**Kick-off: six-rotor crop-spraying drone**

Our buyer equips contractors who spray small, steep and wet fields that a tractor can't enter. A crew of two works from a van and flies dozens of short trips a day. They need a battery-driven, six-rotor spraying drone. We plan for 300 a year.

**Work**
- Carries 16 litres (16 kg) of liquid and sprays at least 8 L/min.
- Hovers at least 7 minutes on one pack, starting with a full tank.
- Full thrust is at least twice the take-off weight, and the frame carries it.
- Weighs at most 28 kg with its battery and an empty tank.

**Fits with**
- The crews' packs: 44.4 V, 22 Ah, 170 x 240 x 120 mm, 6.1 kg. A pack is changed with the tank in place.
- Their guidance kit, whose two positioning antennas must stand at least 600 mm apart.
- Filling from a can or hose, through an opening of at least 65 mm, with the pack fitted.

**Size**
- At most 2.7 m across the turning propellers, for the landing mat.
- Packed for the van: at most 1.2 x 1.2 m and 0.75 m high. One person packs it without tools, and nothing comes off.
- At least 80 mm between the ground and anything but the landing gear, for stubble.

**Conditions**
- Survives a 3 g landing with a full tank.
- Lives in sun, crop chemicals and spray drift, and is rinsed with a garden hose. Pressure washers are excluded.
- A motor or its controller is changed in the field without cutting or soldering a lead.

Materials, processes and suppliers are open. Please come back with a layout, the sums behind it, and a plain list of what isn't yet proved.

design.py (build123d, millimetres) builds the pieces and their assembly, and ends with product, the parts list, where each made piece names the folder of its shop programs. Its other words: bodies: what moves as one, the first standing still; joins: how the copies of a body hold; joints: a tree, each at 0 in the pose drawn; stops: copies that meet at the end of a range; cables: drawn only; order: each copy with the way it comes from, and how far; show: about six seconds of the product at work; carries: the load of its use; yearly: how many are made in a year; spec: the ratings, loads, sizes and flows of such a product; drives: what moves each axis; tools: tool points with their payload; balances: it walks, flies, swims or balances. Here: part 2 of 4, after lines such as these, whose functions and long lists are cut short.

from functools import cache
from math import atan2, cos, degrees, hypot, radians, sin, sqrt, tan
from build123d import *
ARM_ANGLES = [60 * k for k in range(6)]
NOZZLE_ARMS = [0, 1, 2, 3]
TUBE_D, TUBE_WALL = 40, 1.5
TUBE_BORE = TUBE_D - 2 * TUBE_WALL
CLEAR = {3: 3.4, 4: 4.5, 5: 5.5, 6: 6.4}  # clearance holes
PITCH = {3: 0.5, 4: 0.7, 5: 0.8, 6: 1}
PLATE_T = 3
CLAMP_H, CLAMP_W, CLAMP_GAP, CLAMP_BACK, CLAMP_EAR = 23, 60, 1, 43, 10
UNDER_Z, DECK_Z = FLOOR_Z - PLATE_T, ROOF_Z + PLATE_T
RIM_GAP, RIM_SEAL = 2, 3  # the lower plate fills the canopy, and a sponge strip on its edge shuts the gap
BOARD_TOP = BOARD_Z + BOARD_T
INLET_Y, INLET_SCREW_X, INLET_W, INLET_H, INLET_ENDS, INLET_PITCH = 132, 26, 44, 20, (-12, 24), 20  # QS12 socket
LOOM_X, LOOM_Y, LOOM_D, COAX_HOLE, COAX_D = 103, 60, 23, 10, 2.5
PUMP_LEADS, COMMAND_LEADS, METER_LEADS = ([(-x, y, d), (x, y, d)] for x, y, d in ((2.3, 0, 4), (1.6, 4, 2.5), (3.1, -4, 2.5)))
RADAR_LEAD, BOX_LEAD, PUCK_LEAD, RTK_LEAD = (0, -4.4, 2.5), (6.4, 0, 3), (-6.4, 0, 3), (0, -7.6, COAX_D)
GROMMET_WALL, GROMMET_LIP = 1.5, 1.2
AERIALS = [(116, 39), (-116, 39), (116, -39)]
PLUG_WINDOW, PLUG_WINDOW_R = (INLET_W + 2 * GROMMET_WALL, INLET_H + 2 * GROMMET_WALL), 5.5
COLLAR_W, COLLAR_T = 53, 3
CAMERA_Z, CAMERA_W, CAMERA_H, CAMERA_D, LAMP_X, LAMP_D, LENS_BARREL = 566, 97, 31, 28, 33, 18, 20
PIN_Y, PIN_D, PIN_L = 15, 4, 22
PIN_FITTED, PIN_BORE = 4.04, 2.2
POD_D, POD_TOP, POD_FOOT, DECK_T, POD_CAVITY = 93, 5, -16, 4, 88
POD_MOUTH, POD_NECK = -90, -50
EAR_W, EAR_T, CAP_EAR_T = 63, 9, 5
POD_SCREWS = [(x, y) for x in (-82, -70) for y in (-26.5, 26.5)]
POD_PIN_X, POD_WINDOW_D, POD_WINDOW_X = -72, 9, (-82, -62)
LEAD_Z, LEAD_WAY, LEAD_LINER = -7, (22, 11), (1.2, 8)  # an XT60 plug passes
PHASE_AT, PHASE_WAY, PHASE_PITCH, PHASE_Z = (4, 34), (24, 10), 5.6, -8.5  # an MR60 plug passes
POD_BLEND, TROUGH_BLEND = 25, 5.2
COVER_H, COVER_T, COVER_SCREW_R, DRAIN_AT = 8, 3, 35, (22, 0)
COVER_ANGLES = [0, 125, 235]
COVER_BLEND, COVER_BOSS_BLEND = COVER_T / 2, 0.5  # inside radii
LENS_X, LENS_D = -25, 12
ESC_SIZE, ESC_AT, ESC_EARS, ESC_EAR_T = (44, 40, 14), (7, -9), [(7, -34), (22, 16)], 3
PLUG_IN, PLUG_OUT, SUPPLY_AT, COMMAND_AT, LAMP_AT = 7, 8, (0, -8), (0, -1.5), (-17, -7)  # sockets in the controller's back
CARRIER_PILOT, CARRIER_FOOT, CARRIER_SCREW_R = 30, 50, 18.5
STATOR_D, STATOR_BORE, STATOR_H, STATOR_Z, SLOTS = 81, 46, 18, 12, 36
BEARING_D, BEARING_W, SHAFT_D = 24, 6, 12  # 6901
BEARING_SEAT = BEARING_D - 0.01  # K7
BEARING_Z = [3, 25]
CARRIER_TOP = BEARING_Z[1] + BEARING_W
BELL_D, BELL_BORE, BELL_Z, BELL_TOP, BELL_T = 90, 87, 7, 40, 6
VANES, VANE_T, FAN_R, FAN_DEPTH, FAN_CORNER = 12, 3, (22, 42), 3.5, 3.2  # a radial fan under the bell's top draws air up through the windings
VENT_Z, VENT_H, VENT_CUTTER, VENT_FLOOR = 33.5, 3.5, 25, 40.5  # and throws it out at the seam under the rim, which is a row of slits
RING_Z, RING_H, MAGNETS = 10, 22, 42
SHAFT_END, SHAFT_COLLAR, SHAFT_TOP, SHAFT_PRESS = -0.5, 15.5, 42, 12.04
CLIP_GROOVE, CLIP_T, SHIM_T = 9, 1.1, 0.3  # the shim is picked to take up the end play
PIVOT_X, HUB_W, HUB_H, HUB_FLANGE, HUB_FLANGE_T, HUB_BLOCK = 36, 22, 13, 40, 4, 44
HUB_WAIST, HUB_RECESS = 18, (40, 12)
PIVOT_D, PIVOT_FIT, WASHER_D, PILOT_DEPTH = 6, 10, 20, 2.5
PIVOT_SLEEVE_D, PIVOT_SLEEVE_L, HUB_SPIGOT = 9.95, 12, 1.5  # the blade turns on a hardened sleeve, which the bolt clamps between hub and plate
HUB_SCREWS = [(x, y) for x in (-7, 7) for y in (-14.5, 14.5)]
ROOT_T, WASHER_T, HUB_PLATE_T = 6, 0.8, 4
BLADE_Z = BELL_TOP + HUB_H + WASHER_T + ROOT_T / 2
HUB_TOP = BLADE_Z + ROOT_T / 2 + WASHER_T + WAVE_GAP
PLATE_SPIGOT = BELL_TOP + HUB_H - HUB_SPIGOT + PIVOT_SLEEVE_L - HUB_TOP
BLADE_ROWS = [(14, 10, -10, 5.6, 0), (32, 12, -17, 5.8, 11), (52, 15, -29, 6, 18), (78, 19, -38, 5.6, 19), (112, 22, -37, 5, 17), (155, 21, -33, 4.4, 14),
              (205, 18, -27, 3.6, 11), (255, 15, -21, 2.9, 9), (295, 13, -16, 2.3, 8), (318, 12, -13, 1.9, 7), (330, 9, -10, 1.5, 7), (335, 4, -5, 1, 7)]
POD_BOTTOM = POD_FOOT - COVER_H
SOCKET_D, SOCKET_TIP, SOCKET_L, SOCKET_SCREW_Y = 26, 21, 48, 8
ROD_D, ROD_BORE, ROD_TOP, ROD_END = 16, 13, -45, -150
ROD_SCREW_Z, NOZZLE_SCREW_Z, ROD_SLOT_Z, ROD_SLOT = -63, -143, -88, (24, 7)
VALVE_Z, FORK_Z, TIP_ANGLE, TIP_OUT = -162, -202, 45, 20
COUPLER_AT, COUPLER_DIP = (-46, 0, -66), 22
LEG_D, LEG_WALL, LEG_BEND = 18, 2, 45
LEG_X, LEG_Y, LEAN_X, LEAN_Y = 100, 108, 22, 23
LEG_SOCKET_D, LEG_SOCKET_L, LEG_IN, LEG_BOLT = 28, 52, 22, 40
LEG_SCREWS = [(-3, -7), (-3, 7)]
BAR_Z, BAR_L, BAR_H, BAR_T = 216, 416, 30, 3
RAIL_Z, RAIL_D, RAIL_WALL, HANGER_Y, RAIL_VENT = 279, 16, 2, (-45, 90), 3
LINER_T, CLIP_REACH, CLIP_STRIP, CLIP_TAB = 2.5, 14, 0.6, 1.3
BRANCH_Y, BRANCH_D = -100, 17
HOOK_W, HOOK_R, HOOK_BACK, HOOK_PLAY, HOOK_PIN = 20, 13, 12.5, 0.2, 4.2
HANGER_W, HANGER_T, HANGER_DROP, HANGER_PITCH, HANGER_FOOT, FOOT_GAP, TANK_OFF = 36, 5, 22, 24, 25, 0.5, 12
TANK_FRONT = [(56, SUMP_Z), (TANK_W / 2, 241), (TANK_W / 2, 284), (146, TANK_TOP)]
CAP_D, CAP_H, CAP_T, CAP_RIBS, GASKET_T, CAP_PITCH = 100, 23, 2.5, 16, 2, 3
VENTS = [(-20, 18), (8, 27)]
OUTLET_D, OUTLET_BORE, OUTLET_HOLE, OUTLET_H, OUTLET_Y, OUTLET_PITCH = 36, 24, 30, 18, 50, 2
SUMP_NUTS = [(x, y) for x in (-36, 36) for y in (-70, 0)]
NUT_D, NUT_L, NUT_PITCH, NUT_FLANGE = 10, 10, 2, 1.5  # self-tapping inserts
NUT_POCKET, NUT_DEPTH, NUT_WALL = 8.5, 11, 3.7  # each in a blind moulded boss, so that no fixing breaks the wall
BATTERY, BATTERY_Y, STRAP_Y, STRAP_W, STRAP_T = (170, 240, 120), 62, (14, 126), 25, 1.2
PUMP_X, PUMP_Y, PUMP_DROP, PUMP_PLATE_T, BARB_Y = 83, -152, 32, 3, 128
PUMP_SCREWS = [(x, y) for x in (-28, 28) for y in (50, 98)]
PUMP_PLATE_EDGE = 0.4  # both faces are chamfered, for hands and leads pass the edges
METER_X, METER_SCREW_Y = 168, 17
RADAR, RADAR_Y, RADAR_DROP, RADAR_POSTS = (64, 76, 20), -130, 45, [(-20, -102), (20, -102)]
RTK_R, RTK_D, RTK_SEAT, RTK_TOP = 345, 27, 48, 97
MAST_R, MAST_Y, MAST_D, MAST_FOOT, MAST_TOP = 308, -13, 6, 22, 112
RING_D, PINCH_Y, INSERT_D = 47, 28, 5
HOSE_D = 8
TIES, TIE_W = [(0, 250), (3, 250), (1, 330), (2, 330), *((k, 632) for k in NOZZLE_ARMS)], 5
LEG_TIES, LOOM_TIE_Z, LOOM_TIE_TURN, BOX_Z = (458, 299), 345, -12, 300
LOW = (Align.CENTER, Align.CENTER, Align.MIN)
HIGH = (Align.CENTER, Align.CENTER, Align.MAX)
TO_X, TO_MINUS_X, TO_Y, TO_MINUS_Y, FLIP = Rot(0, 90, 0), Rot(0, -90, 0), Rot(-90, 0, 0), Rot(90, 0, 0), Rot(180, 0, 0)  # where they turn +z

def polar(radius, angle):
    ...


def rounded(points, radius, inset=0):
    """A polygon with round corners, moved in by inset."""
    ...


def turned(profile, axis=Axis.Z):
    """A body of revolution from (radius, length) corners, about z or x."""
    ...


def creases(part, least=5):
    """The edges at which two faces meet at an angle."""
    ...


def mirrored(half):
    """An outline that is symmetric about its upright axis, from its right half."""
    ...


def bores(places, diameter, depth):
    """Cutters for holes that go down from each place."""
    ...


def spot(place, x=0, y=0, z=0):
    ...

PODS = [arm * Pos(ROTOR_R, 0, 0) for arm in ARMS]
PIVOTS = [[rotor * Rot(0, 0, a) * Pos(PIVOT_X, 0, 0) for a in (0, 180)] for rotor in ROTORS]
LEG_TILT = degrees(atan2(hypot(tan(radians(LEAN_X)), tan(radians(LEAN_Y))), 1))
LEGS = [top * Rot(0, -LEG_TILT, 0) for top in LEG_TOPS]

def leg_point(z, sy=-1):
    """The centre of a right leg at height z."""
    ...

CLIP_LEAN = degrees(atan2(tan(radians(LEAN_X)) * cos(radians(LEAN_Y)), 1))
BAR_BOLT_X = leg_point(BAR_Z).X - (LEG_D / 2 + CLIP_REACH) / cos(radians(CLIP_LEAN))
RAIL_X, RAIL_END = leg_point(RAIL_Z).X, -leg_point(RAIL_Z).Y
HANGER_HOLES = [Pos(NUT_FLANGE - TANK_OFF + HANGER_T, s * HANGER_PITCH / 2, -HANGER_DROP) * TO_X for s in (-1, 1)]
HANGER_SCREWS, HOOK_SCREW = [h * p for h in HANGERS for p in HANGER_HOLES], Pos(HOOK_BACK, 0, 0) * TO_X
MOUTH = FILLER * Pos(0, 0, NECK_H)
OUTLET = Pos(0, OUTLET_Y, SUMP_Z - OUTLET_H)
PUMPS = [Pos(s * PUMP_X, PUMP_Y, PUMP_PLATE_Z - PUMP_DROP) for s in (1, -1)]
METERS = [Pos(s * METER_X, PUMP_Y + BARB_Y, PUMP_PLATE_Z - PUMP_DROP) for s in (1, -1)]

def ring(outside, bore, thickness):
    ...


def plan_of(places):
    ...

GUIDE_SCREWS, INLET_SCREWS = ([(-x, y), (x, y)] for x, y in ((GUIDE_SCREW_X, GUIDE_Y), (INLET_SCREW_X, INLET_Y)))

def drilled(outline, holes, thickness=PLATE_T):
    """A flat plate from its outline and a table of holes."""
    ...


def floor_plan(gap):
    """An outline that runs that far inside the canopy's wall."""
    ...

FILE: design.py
def make_tube_bung():
    """Shuts the outer tube behind the pod and grips the leads; its slit goes over them, and closes as it is pressed in"""
    with BuildPart() as bung:
        with BuildSketch():
            Circle(TUBE_BORE / 2 + 0.3)
            with Locations((0, LEAD_Z)):
                Circle(4.6, mode=Mode.SUBTRACT)
                Rectangle(1.5, TUBE_BORE, align=(Align.CENTER, Align.MAX), mode=Mode.SUBTRACT)
        extrude(amount=COLLAR_T)
    return bung.part


# ---------------------------------------------------------------- motor pods
CARRIER_SCREWS = [polar(CARRIER_SCREW_R, 45 + 90 * k) for k in range(4)]
COVER_SCREWS = [polar(COVER_SCREW_R, a) for a in COVER_ANGLES]
DECK_UNDER = POD_TOP - DECK_T


def make_pod_base():
    with BuildPart() as base:
        with BuildSketch(Plane.XY.offset(POD_FOOT)) as plan:
            Circle(POD_D / 2)
            Rectangle(-POD_NECK, EAR_W, align=(Align.MAX, Align.CENTER))
            fillet([v for v in plan.vertices() if POD_NECK + 1 < v.X < 0], POD_BLEND)
        extrude(amount=POD_TOP - POD_FOOT)
        chamfer([e for e in base.edges().group_by(Axis.Z)[-1] if e.center().X > POD_NECK + 1], 1)
        with BuildSketch(Plane.YZ.offset(POD_MOUTH)) as trough:
            Circle(CLAMP_H)
            Rectangle(EAR_W, 2 * EAR_T + CLAMP_GAP)
            fillet([v for v in trough.vertices() if abs(hypot(v.X, v.Y) - CLAMP_H) < 0.01 and abs(v.Y) > 1], TROUGH_BLEND)
            Circle(TUBE_D / 2, mode=Mode.SUBTRACT)
            with Locations((0, -CLAMP_GAP / 2)):
                Rectangle(80, 40, align=(Align.CENTER, Align.MIN), mode=Mode.SUBTRACT)
        extrude(amount=POD_NECK - POD_MOUTH)
        with BuildSketch(Plane.XY.offset(POD_FOOT)) as cavity:  # room for the controller
            Circle(POD_CAVITY / 2)
            for angle in COVER_ANGLES:
                with Locations(Rot(0, 0, angle) * Pos(COVER_SCREW_R + 8, 0)):
                    SlotOverall(24, 8, mode=Mode.SUBTRACT)
            fillet([v for v in cavity.vertices() if abs(hypot(v.X, v.Y) - POD_CAVITY / 2) < 0.01], 4.5)
        extrude(amount=DECK_UNDER - POD_FOOT, mode=Mode.SUBTRACT)
        add(bores([(0, 0, POD_TOP)], CARRIER_PILOT, DECK_T), mode=Mode.SUBTRACT)
        add(bores([(x, y, POD_TOP) for x, y in ESC_EARS], 3, DECK_T), mode=Mode.SUBTRACT)
        with BuildSketch(Plane.XY.offset(DECK_UNDER)):
            with Locations(PHASE_AT):
                SlotOverall(*PHASE_WAY)
        extrude(amount=DECK_T, mode=Mode.SUBTRACT)
        with BuildSketch(Plane.YZ.offset(POD_NECK)):
            with Locations((0, LEAD_Z)):
                SlotOverall(*LEAD_WAY)
        extrude(amount=9, mode=Mode.SUBTRACT)
        with Locations(*[Pos(x, y, DECK_UNDER) * FLIP for x, y in CARRIER_SCREWS]):
            CounterSinkHole(CLEAR[4] / 2, 4.6, DECK_T, 90)
        add(bores([(x, y, 0) for x, y in POD_SCREWS], 4, 14), mode=Mode.SUBTRACT)
        add(bores([Pos(x, y, POD_FOOT) * FLIP for x, y in COVER_SCREWS], 3, 9), mode=Mode.SUBTRACT)
    return base.part


def pod_cap_section():
    with BuildSketch() as section:
        Circle(CLAMP_H)
        Rectangle(EAR_W, 2 * CAP_EAR_T + CLAMP_GAP)
        Circle(TUBE_D / 2, mode=Mode.SUBTRACT)
        with Locations((0, CLAMP_GAP / 2)):
            Rectangle(80, 40, align=(Align.CENTER, Align.MAX), mode=Mode.SUBTRACT)
        fillet(section.vertices(), 0.6)
    return section.sketch


POD_CAP_L = POD_NECK - POD_MOUTH - 0.5


def make_pod_cap():
    with BuildPart() as cap:
        with BuildSketch(Plane.YZ.offset(POD_MOUTH)):
            add(pod_cap_section())
        extrude(amount=POD_CAP_L)
        add(bores([(x, y, 8) for x, y in POD_SCREWS], CLEAR[4], 8), mode=Mode.SUBTRACT)
        add(bores([(POD_PIN_X, 0, CLAMP_H)], 3, 5), mode=Mode.SUBTRACT)
        add(bores([(x, 0, CLAMP_H) for x in POD_WINDOW_X], POD_WINDOW_D, 5), mode=Mode.SUBTRACT)
    return cap.part


ROD_HOLES = [(0, -SOCKET_SCREW_Y), (0, SOCKET_SCREW_Y)]
COVER_HOLES = [*COVER_SCREWS, *ROD_HOLES, DRAIN_AT]


def make_pod_cover():
    """A shallow dish; its rim lies on the pod base at z = 0."""
    r = POD_D / 2
    heel, corner = (r - 7, -COVER_H), (r - 8.2, COVER_T - COVER_H)
    with BuildPart() as cover:
        with BuildSketch(Plane.XZ) as section:
            Polygon((0, -COVER_H), heel, (r - 0.6, -1.5), (r - 0.5, 0), (r - 3.3, 0), (r - 3.4, -0.9), corner, (0, COVER_T - COVER_H), align=None)
            fillet(section.vertices().sort_by_distance(corner)[0], COVER_BLEND)
            fillet(section.vertices().sort_by_distance(heel)[0], COVER_BLEND + COVER_T)
        revolve(axis=Axis.Z)
        with BuildSketch(Plane.XY.offset(COVER_T - COVER_H - 0.5)):
            with Locations(*COVER_SCREWS):
                Circle(3.8)
        extrude(amount=COVER_H - COVER_T + 0.5, taper=2)
        fillet([e for e in creases(cover.part) if e.center().Z < -COVER_T], COVER_BOSS_BLEND)
        add(bores([(x, y, 0) for x, y in COVER_HOLES], CLEAR[3], COVER_H), mode=Mode.SUBTRACT)
        add(bores([(LENS_X, 0, 0)], LENS_D, COVER_H), mode=Mode.SUBTRACT)
    return cover.part


CARRIER_END = POD_TOP - 2
CARRIER_OUTSIDE = [(CARRIER_PILOT / 2 - 0.55, CARRIER_END), (CARRIER_PILOT / 2 - 0.05, CARRIER_END + 0.5), (CARRIER_PILOT / 2 - 0.05, POD_TOP), (CARRIER_FOOT / 2, POD_TOP), (CARRIER_FOOT / 2, STATOR_Z),
                   (STATOR_BORE / 2 - 0.03, STATOR_Z), (STATOR_BORE / 2 - 0.03, CARRIER_TOP - 0.7), (STATOR_BORE / 2 - 0.7, CARRIER_TOP)]
CARRIER_INSIDE = [(BEARING_SEAT / 2 + 0.4, CARRIER_TOP), (BEARING_SEAT / 2, CARRIER_TOP - 0.4), (BEARING_SEAT / 2, BEARING_Z[1]), (BEARING_SEAT / 2 - 1.5, BEARING_Z[1]), (BEARING_SEAT / 2 - 1.5, BEARING_Z[0] + BEARING_W),
                  (BEARING_SEAT / 2, BEARING_Z[0] + BEARING_W), (BEARING_SEAT / 2, CARRIER_END + 0.4), (BEARING_SEAT / 2 + 0.4, CARRIER_END)]
CARRIER_POCKETS, POCKET_D = [polar(17.5, 90 * k + a) for k in range(4) for a in (-15, 15)], 6.5


def make_stator_carrier():
    with BuildPart() as carrier:
        add(turned(CARRIER_OUTSIDE + CARRIER_INSIDE))
        add(bores([Pos(x, y, POD_TOP) * FLIP for x, y in CARRIER_SCREWS], 4, 10), mode=Mode.SUBTRACT)
        add(bores([(x, y, CARRIER_TOP) for x, y in CARRIER_POCKETS], POCKET_D, 20), mode=Mode.SUBTRACT)
    return carrier.part


BELL_UNDER = BELL_TOP - BELL_T
BELL_OUTSIDE = [(BELL_D / 2 - 0.5, BELL_Z), (BELL_D / 2, BELL_Z + 0.5), (BELL_D / 2, BELL_TOP - 2.5), (BELL_D / 2 - 2.5, BELL_TOP)]
BELL_INSIDE = [(SHAFT_D / 2, BELL_TOP), (SHAFT_D / 2, BELL_UNDER), (BELL_BORE / 2 - 1.2, BELL_UNDER), (BELL_BORE / 2 - 1.2, RING_Z + RING_H), (BELL_BORE / 2, RING_Z + RING_H), (BELL_BORE / 2, BELL_Z)]


FAN_ANGLES, VENT_R = [360 * (k + 0.5) / VANES for k in range(VANES)], VENT_FLOOR + VENT_CUTTER / 2


def fan_channels():
    with BuildSketch() as channels:
        Circle(FAN_R[1])
        Circle(FAN_R[0], mode=Mode.SUBTRACT)
        with PolarLocations(sum(FAN_R) / 2, VANES):
            Rectangle(FAN_R[1] - FAN_R[0] + 2, VANE_T, mode=Mode.SUBTRACT)
        fillet(channels.vertices(), FAN_CORNER)
    return channels.sketch


def make_motor_bell():
    with BuildPart() as bell:
        add(turned(BELL_OUTSIDE + BELL_INSIDE))
        with BuildSketch(Plane.XY.offset(BELL_UNDER)):
            add(fan_channels())
        extrude(amount=FAN_DEPTH, mode=Mode.SUBTRACT)
        with BuildSketch(Plane.XY.offset(VENT_Z)):
            with Locations(*[polar(VENT_R, a) for a in FAN_ANGLES]):
                Circle(VENT_CUTTER / 2)
        extrude(amount=VENT_H, mode=Mode.SUBTRACT)
        add(bores([(x, y, BELL_TOP) for x, y in HUB_SCREWS], 3, BELL_T), mode=Mode.SUBTRACT)
    return bell.part


SHIM_Z = BEARING_Z[0] - SHIM_T
CLIP_Z = SHIM_Z - CLIP_T - 0.05
SHAFT_TAP = 12


def make_motor_shaft():
    r, press = SHAFT_D / 2, SHAFT_PRESS / 2
    return turned([(0, SHAFT_END), (r - 0.4, SHAFT_END), (r, SHAFT_END + 0.4), (r, CLIP_Z), (CLIP_GROOVE / 2, CLIP_Z), (CLIP_GROOVE / 2, SHIM_Z), (r, SHIM_Z), (r, CARRIER_TOP), (SHAFT_COLLAR / 2, CARRIER_TOP),
                   (SHAFT_COLLAR / 2, BELL_UNDER), (press, BELL_UNDER), (press, SHAFT_TOP - 0.6), (press - 0.4, SHAFT_TOP), (2, SHAFT_TOP), (2, SHAFT_TOP - SHAFT_TAP),
                   (1.65, SHAFT_TOP - SHAFT_TAP), (1.65, SHAFT_TOP - SHAFT_TAP - 2.5), (0, SHAFT_TOP - SHAFT_TAP - 3.1)])


HUB_SLOTS, HUB_SLOT, HUB_PIVOTS = [(-14.5, 0), (14.5, 0)], (13, 7), [(-PIVOT_X, 0), (PIVOT_X, 0)]


def make_propeller_hub():
    with BuildPart() as hub:
        with BuildSketch(Plane.XY.offset(BELL_TOP)) as foot:
            SlotCenterToCenter(2 * PIVOT_X, HUB_W)
            Circle(HUB_FLANGE / 2)
            fillet([v for v in foot.vertices() if abs(hypot(v.X, v.Y) - HUB_FLANGE / 2) < 0.01], 6)
        extrude(amount=HUB_FLANGE_T)
        with BuildSketch(Plane.XY.offset(BELL_TOP)):
            SlotCenterToCenter(2 * PIVOT_X, HUB_W)
        extrude(amount=HUB_H)
        with BuildSketch(Plane.XY.offset(BELL_TOP)):
            Rectangle(HUB_BLOCK, HUB_W)
        extrude(amount=HUB_TOP - BELL_TOP)
        with BuildSketch(Plane.XY.offset(HUB_TOP)):
            with Locations(*HUB_SLOTS):
                SlotOverall(HUB_SLOT[0] - 1, HUB_SLOT[1])
        extrude(amount=-12, mode=Mode.SUBTRACT)
        with BuildSketch(Plane.XY.offset(BELL_TOP + HUB_FLANGE_T)):  # the flanks are hollowed between two ribs
            with Locations(*[(0, s * (HUB_WAIST + HUB_RECESS[1]) / 2) for s in (-1, 1)]):
                SlotOverall(*HUB_RECESS)
        extrude(amount=HUB_TOP - BELL_TOP, mode=Mode.SUBTRACT)
        add(bores([(x, y, BELL_TOP + HUB_H) for x, y in HUB_PIVOTS], PIVOT_D, HUB_H), mode=Mode.SUBTRACT)
        add(bores([(x, y, BELL_TOP + HUB_H) for x, y in HUB_PIVOTS], PIVOT_FIT, HUB_SPIGOT), mode=Mode.SUBTRACT)
        add(bores([(0, 0, HUB_TOP)], CLEAR[4], HUB_TOP - BELL_TOP), mode=Mode.SUBTRACT)
        add(bores([(0, 0, BELL_TOP + PILOT_DEPTH)], SHAFT_D + 0.2, PILOT_DEPTH), mode=Mode.SUBTRACT)
        add(bores([(x, y, BELL_TOP + HUB_FLANGE_T) for x, y in HUB_SCREWS], CLEAR[3], HUB_FLANGE_T), mode=Mode.SUBTRACT)
    return hub.part


def hub_plate_blank():
    with BuildSketch() as outline:
        Rectangle(2 * PIVOT_X, HUB_WAIST)
        with Locations(*HUB_PIVOTS):
            Circle(12.5)
        Circle(11.5)
        fillet([v for v in outline.vertices() if abs(abs(v.Y) - HUB_WAIST / 2) < 0.01], 9)
        with Locations(*HUB_SLOTS):
            SlotOverall(*HUB_SLOT, mode=Mode.SUBTRACT)
    return drilled(outline.sketch, {}, HUB_PLATE_T)


def make_hub_plate():
    with BuildPart() as plate:
        add(hub_plate_blank())
        add(bores([(0, 0, HUB_PLATE_T)], CLEAR[4], HUB_PLATE_T), mode=Mode.SUBTRACT)
        add(bores([(x, y, HUB_PLATE_T) for x, y in HUB_PIVOTS], CLEAR[PIVOT_D], HUB_PLATE_T), mode=Mode.SUBTRACT)
        add(bores([Pos(x, y) * FLIP for x, y in HUB_PIVOTS], PIVOT_FIT, PLATE_SPIGOT), mode=Mode.SUBTRACT)
    return plate.part


def blade(hand):
    """Half of a 29 x 11 folding propeller along +x from its pivot; hand 1 runs anticlockwise."""
    with BuildPart() as part:
        for x, nose, tail, thick, pitch in BLADE_ROWS:
            chord, camber = nose - tail, min(pitch, 8) / 8
            points = []
            for k in range(14):
                t = radians(360 * k / 14)
                s = (1 - cos(t)) / 2
                y, z = nose - chord * s, thick / 2 * sin(t) * (1 + camber * 0.5 * cos(t)) + camber * 0.12 * chord * (s * (1 - s) - 0.2)
                points.append((hand * (y * cos(radians(pitch)) - z * sin(radians(pitch))), y * sin(radians(pitch)) + z * cos(radians(pitch))))
            with BuildSketch(Plane.YZ.offset(x)):
                with BuildLine():
                    Spline(*points, periodic=True)
                make_face()
        loft(ruled=False)
        with BuildSketch():
            Circle(HUB_W / 2)
            Rectangle(17, HUB_W, align=(Align.MIN, Align.CENTER))
        extrude(amount=ROOT_T / 2, both=True)
        add(bores([(0, 0, ROOT_T)], PIVOT_FIT, 2 * ROOT_T), mode=Mode.SUBTRACT)
    return part.part


def make_anticlockwise_blade():
    return blade(1)


def make_clockwise_blade():
    return blade(-1)


# ---------------------------------------------------------------- nozzle drops
SOCKET_END = POD_BOTTOM - SOCKET_L
SOCKET_OUTSIDE = [(SOCKET_D / 2, POD_BOTTOM), (SOCKET_D / 2, POD_BOTTOM - 10), (SOCKET_TIP / 2, POD_BOTTOM - 22), (SOCKET_TIP / 2, SOCKET_END + 0.5), (SOCKET_TIP / 2 - 0.5, SOCKET_END)]
SOCKET_BORE = ROD_D + 0.2


def make_rod_socket():
    with BuildPart() as socket:
        add(turned([(0, POD_BOTTOM), *SOCKET_OUTSIDE, (SOCKET_BORE / 2, SOCKET_END), (SOCKET_BORE / 2, ROD_TOP), (0, ROD_TOP)]))
        add(bores([(x, y, POD_BOTTOM) for x, y in ROD_HOLES], 2.3, 12), mode=Mode.SUBTRACT)
        add(bores([Pos(0, 15, ROD_SCREW_Z) * TO_Y], 3.1, 30), mode=Mode.SUBTRACT)
    return socket.part


def make_drop_rod():
    with BuildPart() as rod:
        with BuildSketch(Plane.XY.offset(ROD_END)):
            Circle(ROD_D / 2)
            Circle(ROD_BORE / 2, mode=Mode.SUBTRACT)
        extrude(amount=ROD_TOP - ROD_END)
        add(bores([Pos(0, 15, ROD_SCREW_Z) * TO_Y], 3.1, 30), mode=Mode.SUBTRACT)
        with BuildSketch(Plane.YZ):  # the hose goes in here
            with Locations((0, ROD_SLOT_Z)):
                SlotOverall(*ROD_SLOT, rotation=90)
        extrude(amount=ROD_D, mode=Mode.SUBTRACT)
    return rod.part


# ---------------------------------------------------------------- landing gear and what hangs on it
SKID_PATH = [Vector(spot(LEGS[0], z=-LEG_IN)), leg_point(LEG_D / 2), leg_point(LEG_D / 2, 1), Vector(spot(LEGS[1], z=-LEG_IN))]
RAIL_LEAN = degrees(atan2(tan(radians(LEAN_Y)) * cos(radians(LEAN_X)), 1))
LEG_CROSS = Pos(0, 0, -LEG_BOLT) * TO_Y


def make_skid_hoop():
    with BuildPart() as hoop:
        with BuildLine() as path:
            FilletPolyline(*SKID_PATH, radius=LEG_BEND)
        with BuildSketch(Plane(SKID_PATH[0], z_dir=SKID_PATH[1] - SKID_PATH[0])):
            Circle(LEG_D / 2)
            Circle(LEG_D / 2 - LEG_WALL, mode=Mode.SUBTRACT)
        sweep(path=path.line)
        add(bores([leg * LEG_CROSS * Pos(0, 0, 15) for leg in LEGS[:2]], 4.2, 30), mode=Mode.SUBTRACT)
    return hoop.part


LEG_SOCKET_BORE = LEG_D + 0.2
SOCKET_FACE = Rot(0, LEG_TILT, 0)


def make_leg_socket():
    """Along its leg; the slanted top lies against the lower plate."""
    r = LEG_SOCKET_D / 2
    with BuildPart() as socket:
        add(turned([(0, 10), (r, 10), (r, -LEG_IN), (r - 2, -LEG_IN - 6), (r - 2, 0.5 - LEG_SOCKET_L), (r - 2.5, -LEG_SOCKET_L), (LEG_SOCKET_BORE / 2 + 0.5, -LEG_SOCKET_L),
                    (LEG_SOCKET_BORE / 2, 0.5 - LEG_SOCKET_L), (LEG_SOCKET_BORE / 2, -LEG_IN), (0, -LEG_IN)]))
        split(bisect_by=Plane(SOCKET_FACE), keep=Keep.BOTTOM)
        add(bores([SOCKET_FACE * Pos(x, y) for x, y in LEG_SCREWS], 5, 11), mode=Mode.SUBTRACT)
        add(bores([LEG_CROSS * Pos(0, 0, 15)], 4.2, 30), mode=Mode.SUBTRACT)
    return socket.part


RAIL_COPES = [Pos(0, s * RAIL_END, 0) * Rot(s * RAIL_LEAN, 0, 0) for s in (-1, 1)]
RAIL_VENT_AT = Pos(0, 2 * RAIL_END / 3, -RAIL_D / 2) * FLIP  # where the rail is least bent
RAIL_PINS = [Rot(0, LEAN_X, 0) * Pos(RAIL_D / 2, s * y, 0) * TO_X for y in HANGER_Y for s in (-1, 1)]  # on the neutral axis; one rail serves both sides


def make_side_rail():
    """Along y, coped to the two legs of its hoop."""
    with BuildPart() as rail:
        with BuildSketch(Plane.XZ):
            Circle(RAIL_D / 2)
            Circle(RAIL_D / 2 - RAIL_WALL, mode=Mode.SUBTRACT)
        extrude(amount=RAIL_END - 2, both=True)
        add(bores([p * Pos(0, 0, 20) for p in RAIL_COPES], LEG_D + 0.2, 40), mode=Mode.SUBTRACT)
        add(bores([RAIL_VENT_AT], RAIL_VENT, RAIL_D / 2), mode=Mode.SUBTRACT)  # vents the weld and drains the anodising bath
        add(bores(RAIL_PINS, HOOK_PIN, RAIL_D / 2), mode=Mode.SUBTRACT)
    return rail.part


def hanger_section():
    """A hook round the rail, a web on the tank's inserts, and a foot under the bilge that catches the tank; about the rail's axis."""
    (x0, z0), (x1, z1) = TANK_FRONT[:2]
    slope, face, slot = atan2(z1 - z0, x1 - x0), NUT_FLANGE - TANK_OFF, RAIL_D + HOOK_PLAY
    heel = z1 - RAIL_Z + NUT_FLANGE * tan(slope) - FOOT_GAP / cos(slope)
    toe = (face - HANGER_FOOT * cos(slope), heel - HANGER_FOOT * sin(slope))
    with BuildSketch() as section:
        Circle(HOOK_R)
        Polygon((face, 0), (face, heel), toe, (toe[0] + HANGER_T * sin(slope), toe[1] - HANGER_T * cos(slope)),
                (face + HANGER_T, heel - HANGER_T * tan(radians(45) - slope / 2)), (face + HANGER_T, 0), align=None)
        with Locations((HOOK_BACK, 0)):
            Rectangle(HOOK_R, 2 * HOOK_R, align=(Align.MIN, Align.CENTER), mode=Mode.SUBTRACT)
        with Locations((-HOOK_R, 0)):
            SlotCenterToCenter(2 * HOOK_R, slot, mode=Mode.SUBTRACT)
        with Locations((face + HANGER_T, 0)):
            Rectangle(HOOK_R, HOOK_R, align=(Align.MAX, Align.MIN), mode=Mode.SUBTRACT)
        fillet(section.vertices().sort_by_distance((face + HANGER_T, -HOOK_R))[0], 3)
        fillet([v for v in section.vertices() if v.X < face + HANGER_T + 0.01 and not -HOOK_R - 5 < v.Y < -slot / 2 - 0.01], 1)
    return section.sketch


def make_tank_hanger():
    with BuildPart() as hanger:
        with BuildSketch(Plane.XZ):
            add(hanger_section())
        extrude(amount=HANGER_W / 2, both=True)
        with Locations(*[(0, s * (HANGER_W + HOOK_W) / 4, 0) for s in (-1, 1)]):
            Box(3 * HOOK_R, (HANGER_W - HOOK_W) / 2, 2 * HOOK_R + 1, mode=Mode.SUBTRACT)
        add(bores(HANGER_HOLES, CLEAR[5], HANGER_T), mode=Mode.SUBTRACT)
        add(bores([HOOK_SCREW], 4, HOOK_BACK), mode=Mode.SUBTRACT)
    return hanger.part


def make_crossbar():
    with BuildPart() as bar:
        Box(BAR_L, BAR_T, BAR_H, align=(Align.CENTER, Align.MIN, Align.CENTER))
        add(bores([Pos(x, 0, 0) * TO_MINUS_Y for x in (-BAR_BOLT_X, BAR_BOLT_X)], CLEAR[5], BAR_T), mode=Mode.SUBTRACT)
    return bar.part


PUMP_PLATE_TAPS = plan_of(p * Pos(x, y) for p in PUMPS for x, y in PUMP_SCREWS) + plan_of(m * Pos(0, y) for m in METERS for y in (-METER_SCREW_Y, METER_SCREW_Y))


def pump_plate_outline():
    with BuildSketch() as outline:
        add(rounded(mirrored([(120, -114), (120, -62), (METER_X + 9, -50), (METER_X + 9, 2), (60, 12)]), 6))
        with Locations((0, -36)):
            RectangleRounded(50, 76, 10, mode=Mode.SUBTRACT)
        with Locations((-PUMP_X, -52), (PUMP_X, -52)):
            RectangleRounded(36, 84, 10, mode=Mode.SUBTRACT)
    return outline.sketch


PUMP_PLATE_HOLES = {CLEAR[3]: RADAR_POSTS, CLEAR[5]: SUMP_NUTS}


def make_pump_plate():
    """Carries both pumps, their flow meters and the radar under the sump"""
    with BuildPart() as plate:
        with BuildSketch():
            add(pump_plate_outline())
        extrude(amount=PUMP_PLATE_T)
        chamfer(plate.edges().filter_by(Plane.XY), PUMP_PLATE_EDGE)
        for diameter, points in {3: PUMP_PLATE_TAPS, **PUMP_PLATE_HOLES}.items():
            add(bores([(x, y, PUMP_PLATE_T) for x, y in points], diameter, PUMP_PLATE_T), mode=Mode.SUBTRACT)
    return plate.part


def pinch_ring(width):
    """A slit collar for the arm tube, along x, with its pinch lugs toward +y."""
    with BuildPart() as collar:
        with BuildSketch(Plane.YZ):
            Circle(RING_D / 2)
            with Locations((PINCH_Y - 2, 0)):
                RectangleRounded(13, 12, 1.5)
        extrude(amount=width / 2, both=True)
        with Locations((0, PINCH_Y, 0)):
            Box(width, 20, 1.5, mode=Mode.SUBTRACT)
        add(bores([(0, PINCH_Y, 6)], CLEAR[3], 12), mode=Mode.SUBTRACT)
    return collar.part


def make_antenna_clamp():
    with BuildPart() as clamp:
        add(pinch_ring(20))
        add(turned([(0, 14), (12, 14), (18, 24), (18, 42), (16, 45), (16, 58), (15.5, 60), (RTK_D / 2 + 0.15, 60), (RTK_D / 2 + 0.15, RTK_SEAT), (10, RTK_SEAT), (10, 27), (0, 27)]))
        add(turned([(0, -15), (9, -15), (9, -30), (6.5, -38), (4.1, -38), (4.1, -26), (0, -26)]))
        with Locations(TO_MINUS_Y):
            Cylinder(6, TUBE_D / 2 + 6, align=LOW)
        add(bores([TO_MINUS_Y * Pos(0, 0, TUBE_D / 2 + 6)], INSERT_D, 8), mode=Mode.SUBTRACT)
        add(bores([Pos(0, 20, 34) * TO_Y], 8, 14), mode=Mode.SUBTRACT)
        add(bores([Pos(0, 12, -29) * TO_Y], 4, 12), mode=Mode.SUBTRACT)
        Cylinder(TUBE_D / 2, 60, rotation=(0, 90, 0), mode=Mode.SUBTRACT)
    return clamp.part


def make_mast_clamp():
    with BuildPart() as clamp:
        add(pinch_ring(12))
        with Locations((0, MAST_Y, 10)):
            Cylinder(5.9, MAST_FOOT + 6, align=LOW)
        add(bores([(0, MAST_Y, MAST_FOOT + 16)], MAST_D + 0.2, 16), mode=Mode.SUBTRACT)
        Cylinder(TUBE_D / 2, 60, rotation=(0, 90, 0), mode=Mode.SUBTRACT)
    return clamp.part


def make_mast():
    return ring(MAST_D, MAST_D - 2, MAST_TOP - MAST_FOOT)


# ---------------------------------------------------------------- standard parts
def shank(d, length):
    tip = 0.6 * PITCH[d]
    return [(0, -length), (d / 2 - tip, -length), (d / 2, tip - length), (d / 2, 0)]


@cache
def button_screw(d, length):
    """ISO 7380"""
    head, high, key = {3: (5.7, 1.65, 2), 4: (7.6, 2.2, 2.5), 5: (9.5, 2.75, 3)}[d]
    with BuildPart() as screw:
        with BuildSketch(Plane.XZ):
            with BuildLine():
                Polyline((0.27 * head, high), (0, high), *shank(d, length), (head / 2, 0), (head / 2, 0.15 * high))
                RadiusArc((head / 2, 0.15 * high), (0.27 * head, high), -0.6 * head)
            make_face()
        revolve(axis=Axis.Z)
        with BuildSketch(Plane.XY.offset(high)):
            RegularPolygon(key / 2, 6, major_radius=False)
        extrude(amount=-0.6 * high, mode=Mode.SUBTRACT)
    return screw.part

@cache
def cap_screw(d, length):
    """ISO 4762"""
    head, key = {3: (5.5, 2.5), 4: (7, 3), 5: (8.5, 4), 6: (10, 5)}[d]
    with BuildPart() as screw:
        add(turned([*shank(d, length), (head / 2, 0), (head / 2, 0.9 * d), (0.45 * head, d), (0, d)]))
        with BuildSketch(Plane.XY.offset(d)):
            RegularPolygon(key / 2, 6, major_radius=False)
        extrude(amount=-0.55 * d, mode=Mode.SUBTRACT)
    return screw.part


def sunk_screw(d, length):
    """ISO 10642"""
    return turned([*shank(d, length)[:3], (d / 2, -0.62 * d), (1.12 * d, 0), (0, 0)])


def tapping_screw():
    """2.9 x 13, pan head"""
    return turned([(0, -13), (0.3, -13), (1.45, -10.7), (1.45, 0), (2.75, 0), (2.75, 1.4), (1.8, 2.4), (0, 2.4)])


def hexagon(flats, height, bore):
    with BuildPart() as part:
        with BuildSketch():
            RegularPolygon(flats / 2, 6, major_radius=False)
            Circle(bore / 2, mode=Mode.SUBTRACT)
        extrude(amount=height)
    return part.part


@cache
def lock_nut(d):
    """ISO 10511"""
    flats, body, high = {3: (5.5, 2.4, 4), 4: (7, 3.2, 5), 5: (8, 4.7, 6.2)}[d]
    return hexagon(flats, body, d) + turned([(d / 2, body), (0.47 * flats, body), (0.4 * flats, high), (d / 2, high)])


def dowel(d, length):
    """ISO 2338 m6"""
    return turned([(0, 0), (0.4 * d, 0), (d / 2, 0.1 * d), (d / 2, length - 0.1 * d), (0.4 * d, length), (0, length)])


def spring_pin():
    r = PIN_FITTED / 2
    return turned([(PIN_BORE / 2, 0), (r - 0.2, 0), (r, 1), (r, PIN_L - 1), (r - 0.2, PIN_L), (PIN_BORE / 2, PIN_L)])


def shaft_clip():
    """DIN 6799 9"""
    with BuildPart() as clip:
        with BuildSketch():
            Circle(9.25)
            Circle(CLIP_GROOVE / 2, mode=Mode.SUBTRACT)
            Polygon((0, -3.8), (3, -3.8), (10, -5), (10, 5), (3, 3.8), (0, 3.8), align=None, mode=Mode.SUBTRACT)
        extrude(amount=CLIP_T)
    return clip.part


def heat_insert():
    """M4 x 6"""
    return turned([(2, 0), (INSERT_D / 2, 0), (INSERT_D / 2, -6), (2, -6)])


def tank_nut():
    """Flanged M5 insert with a coarse cutting thread outside; its flange lies on the tank at z = 0."""
    return turned([(2.5, -NUT_L), (NUT_POCKET / 2 - 0.2, -NUT_L), (NUT_D / 2, 1.5 - NUT_L), (NUT_D / 2, 0), (6, 0), (6, NUT_FLANGE), (2.5, NUT_FLANGE)])


def p_clip_band(tube):
    """DIN 3016 clip, one strip with both ends on the bolt: they lie on y = 0 about the origin, and the tube runs along z."""
    x, r, gap = tube / 2 + CLIP_REACH, tube / 2 + LINER_T, CLIP_TAB - 2 * CLIP_STRIP
    with BuildPart() as band:
        with BuildSketch():
            with Locations((x, -r)):
                Circle(r - 0.5)
            Polygon((-7, 0), (-7, -CLIP_TAB), (x, -CLIP_TAB), (x, -0.5), (x - 7, 0), align=None)
            with Locations((x, -r)):
                Circle(r - 0.5 - CLIP_STRIP, mode=Mode.SUBTRACT)
            Polygon((-8, -CLIP_STRIP), (-8, -CLIP_STRIP - gap), (x - 4, -CLIP_STRIP - gap), (x - 1, -1.5), (x, -1.2), (x - 4, -CLIP_STRIP), align=None, mode=Mode.SUBTRACT)
        extrude(amount=5, both=True)
        add(bores([TO_Y], 5.3, 3), mode=Mode.SUBTRACT)
    return band.part


def p_clip_liner(tube):
    r = tube / 2 + LINER_T
    with BuildPart() as liner:
        with Locations((tube / 2 + CLIP_REACH, -r, 0)):
            add(turned([(tube / 2, -8.5), (r - 0.7, -8.5), (r, -7.8), (r, -5), (r - 0.5 - CLIP_STRIP, -5), (r - 0.5 - CLIP_STRIP, 5), (r, 5), (r, 7.8), (r - 0.7, 8.5), (tube / 2, 8.5)]))
    return liner.part


def grommet(hole, panel, wall=GROMMET_WALL):
    """Lines a hole, given as a sketch, in a panel that stands on z = 0."""
    lip, bore = offset(hole, GROMMET_WALL), offset(hole, -wall)
    with BuildPart() as part:
        for outside, z, height in ((hole, 0, panel), (lip, panel, GROMMET_LIP), (lip, -GROMMET_LIP, GROMMET_LIP)):
            with BuildSketch(Plane.XY.offset(z)):
                add(outside)
                add(bore, mode=Mode.SUBTRACT)
            extrude(amount=height)
    return part.part


def loom_seal():
    """Sealant that beds the leads in the front left hole of the lower plate, and keeps them off its edge."""
    r, lip = LOOM_D / 2 - 0.02, LOOM_D / 2 + GROMMET_WALL
    with BuildPart() as seal:
        add(turned([(0, 0), (r, 0), (r, PLATE_T), (lip, PLATE_T), (r, PLATE_T + GROMMET_LIP), (0, PLATE_T + GROMMET_LIP)]))
        for x, y, d in (*PUMP_LEADS, *COMMAND_LEADS, *METER_LEADS, RADAR_LEAD, BOX_LEAD, PUCK_LEAD, RTK_LEAD):
            add(bores([(x, y, 2 * PLATE_T)], d, 2 * PLATE_T), mode=Mode.SUBTRACT)
    return seal.part


def lead_liner():
    """A piece of soft tube, squeezed oval in the pod's lead way."""
    with BuildPart() as liner:
        with BuildSketch(Plane.YZ):
            SlotOverall(*LEAD_WAY)
            offset(amount=-LEAD_LINER[0], mode=Mode.SUBTRACT)
        extrude(amount=LEAD_LINER[1])
    return liner.part


def canopy_seal():
    with BuildPart() as seal:
        with BuildSketch():
            add(floor_plan(RIM_GAP - RIM_SEAL))
            add(floor_plan(RIM_GAP), mode=Mode.SUBTRACT)
        extrude(amount=PLATE_T)
    return seal.part


def hose_clamp():
    with BuildPart() as clamp:
        for grow, mode in ((0.5, Mode.ADD), (0, Mode.SUBTRACT)):
            with BuildSketch():
                Circle(3 + grow)
                Rectangle(1.5 + 2 * grow, 5.5 + grow, align=(Align.CENTER, Align.MIN))
            extrude(amount=4, mode=mode)
    return clamp.part


def cable_tie(first, second, apart):
    """Round two things that lie side by side along z, the second toward +x."""
    lean = degrees(atan2(sqrt(apart**2 - (first - second) ** 2 / 4), (first - second) / 2))
    with BuildPart() as tie:
        for grow, mode in ((1.2, Mode.ADD), (0, Mode.SUBTRACT)):
            a, b = polar(first / 2 + grow, lean), polar(second / 2 + grow, lean)
            with BuildSketch():
                with BuildLine():
                    ThreePointArc(a, (-first / 2 - grow, 0), (a[0], -a[1]))
                    Line((a[0], -a[1]), (apart + b[0], -b[1]))
                    ThreePointArc((apart + b[0], -b[1]), (apart + second / 2 + grow, 0), (apart + b[0], b[1]))
                    Line((apart + b[0], b[1]), a)
                make_face()
            extrude(amount=TIE_W / 2, both=True, mode=mode)
        with Locations(Rot(0, 0, 90) * Pos(first / 2 + 2.5, 0)):
            Box(4, 5, TIE_W + 1.5)
    return tie.part


# ---------------------------------------------------------------- bought units
def stator():
    """36 wound teeth on a ring."""
    with BuildPart() as part:
        with BuildSketch(Plane.XY.offset(STATOR_Z)):
            Circle(STATOR_D / 2)
            with PolarLocations(STATOR_D / 2 - 4, SLOTS, 180 / SLOTS):
                Rectangle(12, 1.4, mode=Mode.SUBTRACT)
            Circle(STATOR_BORE / 2, mode=Mode.SUBTRACT)
        extrude(amount=STATOR_H)
        with BuildSketch(Plane.XY.offset(STATOR_Z - 2.5)):
            with PolarLocations(STATOR_D / 2 - 6, SLOTS):
                Rectangle(8.5, 3.7)
        extrude(amount=STATOR_H + 5)
    return part.part


def rotor_ring():
    """Flux ring with 42 magnets."""
    with BuildPart() as part:
        with BuildSketch(Plane.XY.offset(RING_Z)):
            Circle(BELL_BORE / 2 - 0.03)
            Circle(STATOR_D / 2 + 0.5, mode=Mode.SUBTRACT)
            with PolarLocations(STATOR_D / 2 + 0.5, MAGNETS):
                Rectangle(2.8, 1.2, mode=Mode.SUBTRACT)
        extrude(amount=RING_H)
    return part.part


def module(size, sockets=(), edge=4):
    """A cased module on z = 0, with socket mouths (x, y, width) in its sides."""
    with BuildPart() as case:
        with BuildSketch():
            RectangleRounded(size[0], size[1], edge)
        extrude(amount=size[2])
        chamfer(case.edges().group_by(Axis.Z)[-1], 1)
        for x, y, width in sockets:
            with Locations((x, y, size[2] / 2)):
                Box(*((8, width) if abs(x) == size[0] / 2 else (width, 8)), 8, mode=Mode.SUBTRACT)
    return case.part


ESC_BACK, ESC_SIDE = ESC_AT[0] - ESC_SIZE[0] / 2, ESC_AT[1] + ESC_SIZE[1] / 2
# the controller's plugs: the mouth of the socket, with z outward, and the plug's width and height
POD_PLUGS = {"Phase plug": (Plane((PHASE_AT[0], ESC_SIDE, PHASE_Z), (1, 0, 0), (0, 1, 0)).location, 20, 7.5),
             **{name: (Plane((ESC_BACK, *place), (0, 1, 0), (-1, 0, 0)).location, *size)
                for name, place, size in (("Command plug", COMMAND_AT, (8, 3.5)), ("Supply plug", SUPPLY_AT, (15.5, 8.2)), ("Lamp plug", LAMP_AT, (6, 4)))}}


def pod_plug(width, height):
    """Two bevelled corners are its key; z = 0 is the socket's mouth."""
    with BuildPart() as plug:
        with BuildSketch(Plane.XY.offset(-PLUG_IN)) as section:
            Rectangle(width, height)
            chamfer(section.vertices().group_by(Axis.X)[-1], height / 4)
        extrude(amount=PLUG_IN + PLUG_OUT)
    return plug.part


def speed_controller():
    """Its case is screwed to the deck by two ears, on heat paste."""
    with BuildPart() as part:
        with Locations((*ESC_AT, DECK_UNDER - ESC_SIZE[2])):
            add(module(ESC_SIZE))
        with BuildSketch(Plane.XY.offset(DECK_UNDER)):
            for x, y in ESC_EARS:
                with Locations((x, y + (4 if y < 0 else -4))):
                    SlotCenterToCenter(8, 8, rotation=90)
        extrude(amount=-ESC_EAR_T)
        add(bores([(x, y, DECK_UNDER) for x, y in ESC_EARS], CLEAR[3], ESC_EAR_T), mode=Mode.SUBTRACT)
        add(bores([(0, 0, DECK_UNDER)], SHAFT_D + 3, 2.5), mode=Mode.SUBTRACT)
        add([mouth * pod_plug(*size) for mouth, *size in POD_PLUGS.values()], mode=Mode.SUBTRACT)
    return part.part


def radio_unit():
    with BuildPart() as part:
        add(module((66, 50, 22), [(33, 0, 34), (-33, 0, 34), (0, -25, 24)]))
        with BuildSketch(Plane.XY.offset(22)):
            Circle(15)
            Circle(6, mode=Mode.SUBTRACT)
            with PolarLocations(10, 7):
                Rectangle(13, 1.5, rotation=25, mode=Mode.SUBTRACT)
            with GridLocations(50, 5, 2, 7):
                Rectangle(9, 2.2)
        extrude(amount=-4, mode=Mode.SUBTRACT)
    return part.part


def plug_pair(length, width, height):
    """An XT plug in its socket, along x; two bevelled corners are the key."""
    with BuildPart() as part:
        with BuildSketch(Plane.YZ):
            Polygon((-width / 2, 0), (width / 2 - 2, 0), (width / 2, 2), (width / 2, height - 2), (width / 2 - 2, height), (-width / 2, height), align=None)
        extrude(amount=length)
        with Locations((length * 0.6, 0, height)):
            Box(0.8, width + 2, 1.6, mode=Mode.SUBTRACT)
    return part.part


def inlet_block(start, end, inset=0):
    """A length of the battery connector's body along y, under z = 0."""
    with BuildPart() as part:
        with BuildSketch(Plane.XZ.offset(-start)):
            with Locations((0, -INLET_H / 2)):
                RectangleRounded(INLET_W - 2 * inset, INLET_H - 2 * inset, PLUG_WINDOW_R - GROMMET_WALL - inset)
        extrude(amount=start - end)
    return part.part


def battery_socket():
    """Anti-spark socket on a flange under the upper plate; it opens toward +y, behind a window in the canopy."""
    with BuildPart() as part:
        add(inlet_block(*INLET_ENDS))
        Box(2 * INLET_SCREW_X + 8, 12, 6, align=HIGH)
        add(bores([(x, 0, 0) for x, _ in INLET_SCREWS], 3, 6), mode=Mode.SUBTRACT)
        add(inlet_block(INLET_ENDS[1] - 16, INLET_ENDS[1], 2), mode=Mode.SUBTRACT)
    return part.part


def battery_plug():
    with BuildPart() as part:
        add(inlet_block(INLET_ENDS[1] - 16, INLET_ENDS[1], 2.05))
        add(inlet_block(INLET_ENDS[1], INLET_ENDS[1] + 34))
    return part.part


def battery():
    with BuildPart() as part:
        Box(*BATTERY, align=LOW)
        fillet(part.edges().filter_by(Axis.Z), 12)
        chamfer(part.edges().group_by(Axis.Z)[-1], 3)
    return part.part


def battery_strap():
    """Round the pack and under its plate, through which it is threaded before that is screwed down; z = 0 is the plate's underside."""
    high = PLATE_T + BATTERY[2]
    with BuildPart() as part:
        with BuildSketch(Plane.XZ):
            with Locations((0, high / 2)):
                RectangleRounded(BATTERY[0] + 2 * STRAP_T, high + 2 * STRAP_T, STRAP_T)
                Rectangle(BATTERY[0], high, mode=Mode.SUBTRACT)
        extrude(amount=STRAP_W / 2, both=True)
        with Locations((BATTERY[0] / 2 + STRAP_T + 2, 0, high / 2)):
            Box(4, STRAP_W + 6, 22)
    return part.part


def camera():
    """Its flange lies inside the housing's front at z = 0."""
    r = LENS_BARREL / 2
    return turned([(0, -10), (r + 1.5, -10), (r + 1.5, 0), (r, 0), (r, 3.5), (8.5, 6.5), (6.5, 6.5), (6, 5), (3, 5.8), (0, 6)])


def lamp():
    r = LAMP_D / 2
    return turned([(0, -6), (r + 1.5, -6), (r + 1.5, 0), (r, 0), (r, 2), (6, 3.1), (0, 3.5)])


def pod_lamp():
    """Its shoulder lies under the pod cover at z = 0."""
    return turned([(0, 4), (LENS_D / 2, 4), (LENS_D / 2, 0), (10, 0), (10, -4), (7.5, -9), (0, -10)])


def aerial(drop, length, thick):
    """Elbow aerial: its stud goes up through the lower plate, and the whip points to +x."""
    with BuildPart() as part:
        add(turned([(0, 8), (3, 8), (3, 0), (5, 0), (5, -drop - 5), (0, -drop - 5)]))
        with Locations((0, 0, -drop)):
            add(turned([(0, 0), (thick / 2, 0), (thick / 2, 0.8 * length), (1.5, length), (0, length)], Axis.X))
    return part.part


def helix_antenna():
    return turned([(0, RTK_SEAT), (RTK_D / 2, RTK_SEAT), (RTK_D / 2, RTK_TOP - 2), (RTK_D / 2 - 2, RTK_TOP), (0, RTK_TOP)])


def whip():
    return turned([(0, -26), (4, -26), (4, -55), (3, -80), (2.2, -148), (0, -149)])


def satellite_puck():
    with BuildPart() as part:
        Cylinder(31, 15, align=LOW)
        fillet(part.edges().group_by(Axis.Z)[-1], 8)
        fillet(part.edges().group_by(Axis.Z)[0], 4)
        with BuildSketch(Plane.XY.offset(15)):
            Circle(21.5)
            Circle(20.3, mode=Mode.SUBTRACT)
        extrude(amount=-0.8, mode=Mode.SUBTRACT)
        add(bores([Pos(0, 0, 0) * FLIP], MAST_D + 0.1, 8), mode=Mode.SUBTRACT)
    return part.part


def status_box():
    """Sits with its saddle on a leg that runs along z, and faces -y."""
    with BuildPart() as part:
        with BuildSketch(Plane.XZ.offset(LEG_D / 2 + 1)):
            add(rounded([(-24, -30), (-12, -30), (-8, -35), (16, -35), (20, -30), (38, -30), (38, 30), (-24, 30)], 3))
        extrude(amount=18)
        chamfer(part.faces().sort_by(Axis.Y)[0].edges(), 1.5)
        with Locations((0, -LEG_D / 2 + 2, 0)):
            Box(16, 7, 50)
        Cylinder(LEG_D / 2, 80, mode=Mode.SUBTRACT)
    return part.part


def radar():
    """z = 0 is its top."""
    with BuildPart() as part:
        with BuildSketch():
            RectangleRounded(RADAR[0], RADAR[1], 4)
        extrude(amount=-RADAR[2])
        fillet(part.edges().group_by(Axis.Z)[0], 2)
        with BuildSketch():
            with Locations((0, 6 - RADAR[1] / 2)):
                SlotOverall(RADAR[0] + 20, 11)
        extrude(amount=-4)
        add(bores([(s * (RADAR[0] / 2 + 5), 6 - RADAR[1] / 2, 0) for s in (-1, 1)], 3.4, 4), mode=Mode.SUBTRACT)
        add(bores([(x, y - RADAR_Y, 0) for x, y in RADAR_POSTS], 3, 8), mode=Mode.SUBTRACT)
    return part.part


BARB = [(2, 0), (5, 0), (5, 5), (3, 5), (3, 9), (3.5, 9), (2.7, 14), (2, 14)]


def pump():
    """Brushless diaphragm pump along +y from its nose: motor, eccentric case, valve head with opposed barbs."""
    with BuildPart() as part:
        with BuildSketch(Plane.XZ):
            Circle(23)
        extrude(amount=-108)
        fillet(part.edges().group_by(Axis.Y)[0], 14)
        with BuildSketch(Plane.XY.offset(-20)):
            add(rounded(mirrored([(24, 100), (19, BARB_Y + 18)]), 7))
        extrude(amount=36)
        with Locations(*[(0, y, PUMP_DROP - 3.5) for y in sorted({y for _, y in PUMP_SCREWS})]):
            Box(66, 12, 7)
            Box(28, 12, 12, align=HIGH)
        with Locations(*[Pos(s * 20, BARB_Y, 0) * Rot(0, 90 * s, 0) for s in (1, -1)]):
            add(turned(BARB))
        with Locations((-19, 108, -21), (19, 108, -21), (-15, 128, -21), (15, 128, -21), (0, BARB_Y + 13, -21)):
            Cylinder(2.6, 2)
        add(bores([(x, y, PUMP_DROP) for x, y in PUMP_SCREWS], CLEAR[3], 7), mode=Mode.SUBTRACT)
        add(bores([Pos(30, BARB_Y, 0) * TO_X], 4, 60), mode=Mode.SUBTRACT)
        add(bores([Pos(0, 88, -25) * FLIP], 2, 20), mode=Mode.SUBTRACT)  # drain of the eccentric case
        with Locations(TO_Y):
            add(turned([(0, 8), (3.05, 8), (3.05, 19), (13.5, 19), (13.5, 66), (3.05, 66), (3.05, 80), (13, 80), (13, 96), (0, 96)]), mode=Mode.SUBTRACT)
    return part.part


def pump_rotor():
    """Magnet rotor, shaft and the eccentric that works the diaphragm"""
    with BuildPart() as part:
        with Locations(TO_Y):
            add(turned([(0, 8.1), (3, 8.1), (3, 19.1), (13, 19.1), (13, 65.9), (3, 65.9), (3, 92), (0, 92)]))
        with Locations(Pos(0, 88, 1.5) * TO_Y):
            Cylinder(10, 8)
    return part.part


def flow_meter():
    with BuildPart() as part:
        Cylinder(14, 22)
        with Locations((0, 0, 10)):
            Cylinder(9, PUMP_DROP - 10, align=LOW)
        with BuildSketch(Plane.XY.offset(PUMP_DROP)):
            SlotOverall(2 * METER_SCREW_Y + 9, 12, rotation=90)
        extrude(amount=-7)
        with Locations(*[Pos(s * 12, 0, 0) * Rot(0, 90 * s, 0) for s in (1, -1)]):
            add(turned(BARB))
        add(bores([(0, y, PUMP_DROP) for y in (-METER_SCREW_Y, METER_SCREW_Y)], CLEAR[3], 7), mode=Mode.SUBTRACT)
        add(bores([Pos(30, 0, 0) * TO_X], 4, 60), mode=Mode.SUBTRACT)
    return part.part


def strainer():
    r = OUTLET_D / 2 - 7
    with BuildPart() as part:
        add(turned([(r, 0), (r, 40), (0, 40), (0, 39.4), (r - 0.6, 39.4), (r - 0.6, 0)]))
        with BuildSketch(Plane.XY.offset(18)):
            with PolarLocations(r, 16):
                Rectangle(3, 2.4)
        extrude(amount=19, mode=Mode.SUBTRACT)
    return part.part


def plain_tie(d):
    """Round a tube that runs along z."""
    with BuildPart() as tie:
        add(ring(d + 2, d, 3.5))
        with Locations((0, d / 2 + 2.2, 1.75)):
            Box(5, 3.6, 4.5)
    return tie.part


def outlet_elbow():
    """Push-fit branch elbow with two sockets toward -y; its M10 x 1 stud points up from z = 0."""
    with BuildPart() as part:
        add(turned([(0, 7), (5, 7), (5, 0), (8, 0), (8, -6), (6, -6), (6, -14), (0, -14)]))
        with BuildSketch(Plane.XZ.offset(-7)):
            with Locations((0, -14)):
                SlotCenterToCenter(14, BRANCH_D - 2)
        extrude(amount=31)
        add(bores([(0, 0, 7)], 7, 23), mode=Mode.SUBTRACT)
        add(bores([Pos(x, -24, -14) * TO_MINUS_Y for x in (-7, 7)], HOSE_D + 0.2, 27), mode=Mode.SUBTRACT)
    return part.part


def hose_branch():
    """Push-fit Y along y: one socket toward -y, two toward +y."""
    with BuildPart() as part:
        with BuildSketch(Plane.XZ):
            Circle(BRANCH_D / 2)
        extrude(amount=28)
        with BuildSketch(Plane.XZ):
            SlotCenterToCenter(14, BRANCH_D - 1, rotation=90)
        extrude(amount=-24)
        add(bores([Pos(0, -28, 0) * TO_MINUS_Y], HOSE_D + 0.2, 36), mode=Mode.SUBTRACT)
        add(bores([Pos(0, 24, z) * TO_Y for z in (-7, 7)], HOSE_D + 0.2, 20), mode=Mode.SUBTRACT)
    return part.part


def hose_coupler():
    """Push-fit reducer, 8 to 6, along z; it hangs between its two hoses."""
    return turned([(4.1, -17), (7, -17), (7, -4), (5.5, -2), (5.5, 2), (6.5, 4), (6.5, 17), (3.1, 17), (3.1, 0), (4.1, 0)])


def collet():
    return turned([(4.1, 0), (5.5, 0), (5.5, 1.5), (7.5, 1.5), (7.5, 4), (4.1, 4)])


def vent_plug():
    """Two breather plugs on one strap; z = 0 is the top of the cap."""
    with BuildPart() as part:
        with BuildSketch():
            with Locations(*VENTS):
                Circle(4.5)
            with Locations(Pos((VENTS[0][0] + VENTS[1][0]) / 2, (VENTS[0][1] + VENTS[1][1]) / 2)):
                Rectangle(28, 2.5, rotation=degrees(atan2(VENTS[1][1] - VENTS[0][1], VENTS[1][0] - VENTS[0][0])))
        extrude(amount=2)
        with Locations(*VENTS):
            Cylinder(2.1, CAP_T + 1, align=HIGH)
        add(bores([(x, y, 2) for x, y in VENTS], 2, 8), mode=Mode.SUBTRACT)
    return part.part


NOZZLE_PINCH = Pos(-14, -5, NOZZLE_SCREW_Z) * TO_MINUS_Y
TIP_PLACES = [Pos(0, 0, FORK_Z) * Rot(0, 180 + s * TIP_ANGLE, 0) * Pos(0, 0, TIP_OUT) for s in (1, -1)]


def nozzle_body():
    """Slit socket for the rod, push-fit inlet, and anti-drip valve with its knob toward +y."""
    with BuildPart() as part:
        add(turned([(0, -181), (7, -181), (7, -172), (10, -168), (10, -153), (11, -151), (11, -136), (ROD_D / 2, -136), (ROD_D / 2, ROD_END), (5.5, ROD_END), (5.5, -132), (0, -132)]))
        with Locations(Pos(0, 0, VALVE_Z) * TO_Y):
            add(turned([(0, -14), (7, -14), (10, -10), (10, 12), (15, 14), (15, 30), (12, 34), (0, 34)]))
        with Locations((0, 23, VALVE_Z)):
            Box(36, 14, 5)
        with Locations((-13, 0, NOZZLE_SCREW_Z)):
            Box(10, 10, 9)
        add(turned([(5.7, ROD_END), (ROD_D / 2, ROD_END), (ROD_D / 2, -130), (5.7, -130)]), mode=Mode.SUBTRACT)
        with Locations((-13, 0, -142)):
            Box(12, 1.2, 13, mode=Mode.SUBTRACT)
        add(bores([NOZZLE_PINCH], CLEAR[3], 5), mode=Mode.SUBTRACT)
        add(bores([NOZZLE_PINCH], 3, 10), mode=Mode.SUBTRACT)
        add(bores([(0, 0, -130)], 4, 52), mode=Mode.SUBTRACT)
        add(bores([(0, 0, -130)], 6.2, 16), mode=Mode.SUBTRACT)
    return part.part


def nozzle_fork():
    """Bayonet Y adapter."""
    with BuildPart() as part:
        add(turned([(0, -181), (7, -181), (7, -175), (13, -175), (14.5, -177), (14.5, -183), (13, -184), (13, -193), (10, -198), (8, FORK_Z - 3), (0, FORK_Z - 5)]))
        with Locations((0, 0, -189)):
            Box(35, 7, 11)
        for place in TIP_PLACES:
            with Locations(place * Pos(0, 0, 8)):
                Cylinder(7.5, TIP_OUT + 6, align=HIGH)
        add(bores([(0, 0, -181)], 4, -181 - FORK_Z + 1), mode=Mode.SUBTRACT)
        add(bores([p * Pos(0, 0, 8) for p in TIP_PLACES], 3.4, TIP_OUT + 8), mode=Mode.SUBTRACT)
    return part.part


def nozzle_cap():
    """Winged bayonet cap with its flat-fan tip, spraying along +z; the slot lies along x, so the fan stands across the track."""
    with BuildPart() as part:
        add(turned([(7.5, -2), (12, -2), (12.5, -1), (12.5, 12), (10.5, 14), (8, 14), (8, 20), (6.5, 22), (0.6, 22), (0.6, 18), (1.7, 16), (1.7, 8), (7.5, 8)]))
        with Locations(*[(s * 14.5, 0, 4) for s in (1, -1)]):
            Box(6, 5, 11)
        with BuildSketch(Plane.XY.offset(-1)):
            with Locations(*[Rot(0, 0, a) * Pos(12.5, 0) for a in (65, 115, 245, 295)]):
                Rectangle(2.4, 1.6)
        extrude(amount=13)
        with Locations((0, 0, 22)):
            Box(20, 2, 4, mode=Mode.SUBTRACT)
    return part.part


# ---------------------------------------------------------------- assembly
def on_leg(z, side=1):
    """A place on the right or left front leg, with z along the leg."""
    return Pos(side * leg_point(z).X, leg_point(z).Y, z) * Rot(-LEAN_Y, 0, 0) * Rot(0, -side * CLIP_LEAN, 0)


CAP_PLACE = MOUTH * Pos(0, 0, GASKET_T - 0.3)
OUTLET_CAP = OUTLET * Pos(0, 0, 0.3 - GASKET_T)
BOX_PLACE = on_leg(BOX_Z, -1)
COUPLERS = [PODS[k] * Pos(COUPLER_AT) * Rot(0, 90 + COUPLER_DIP, 0) for k in NOZZLE_ARMS]
BLADE_PLACES = [[pivot * Pos(0, 0, BLADE_Z) for pivot in pair] for pair in PIVOTS]
BOARD_EDGES = [Pos(0, 0, BOARD_TOP) * Rot(0, 0, a) for a in ARM_ANGLES]
AERIAL_PLACES = [Pos(x, y, UNDER_Z) * Rot(0, 0, 0 if x > 0 else 180) for x, y in AERIALS]
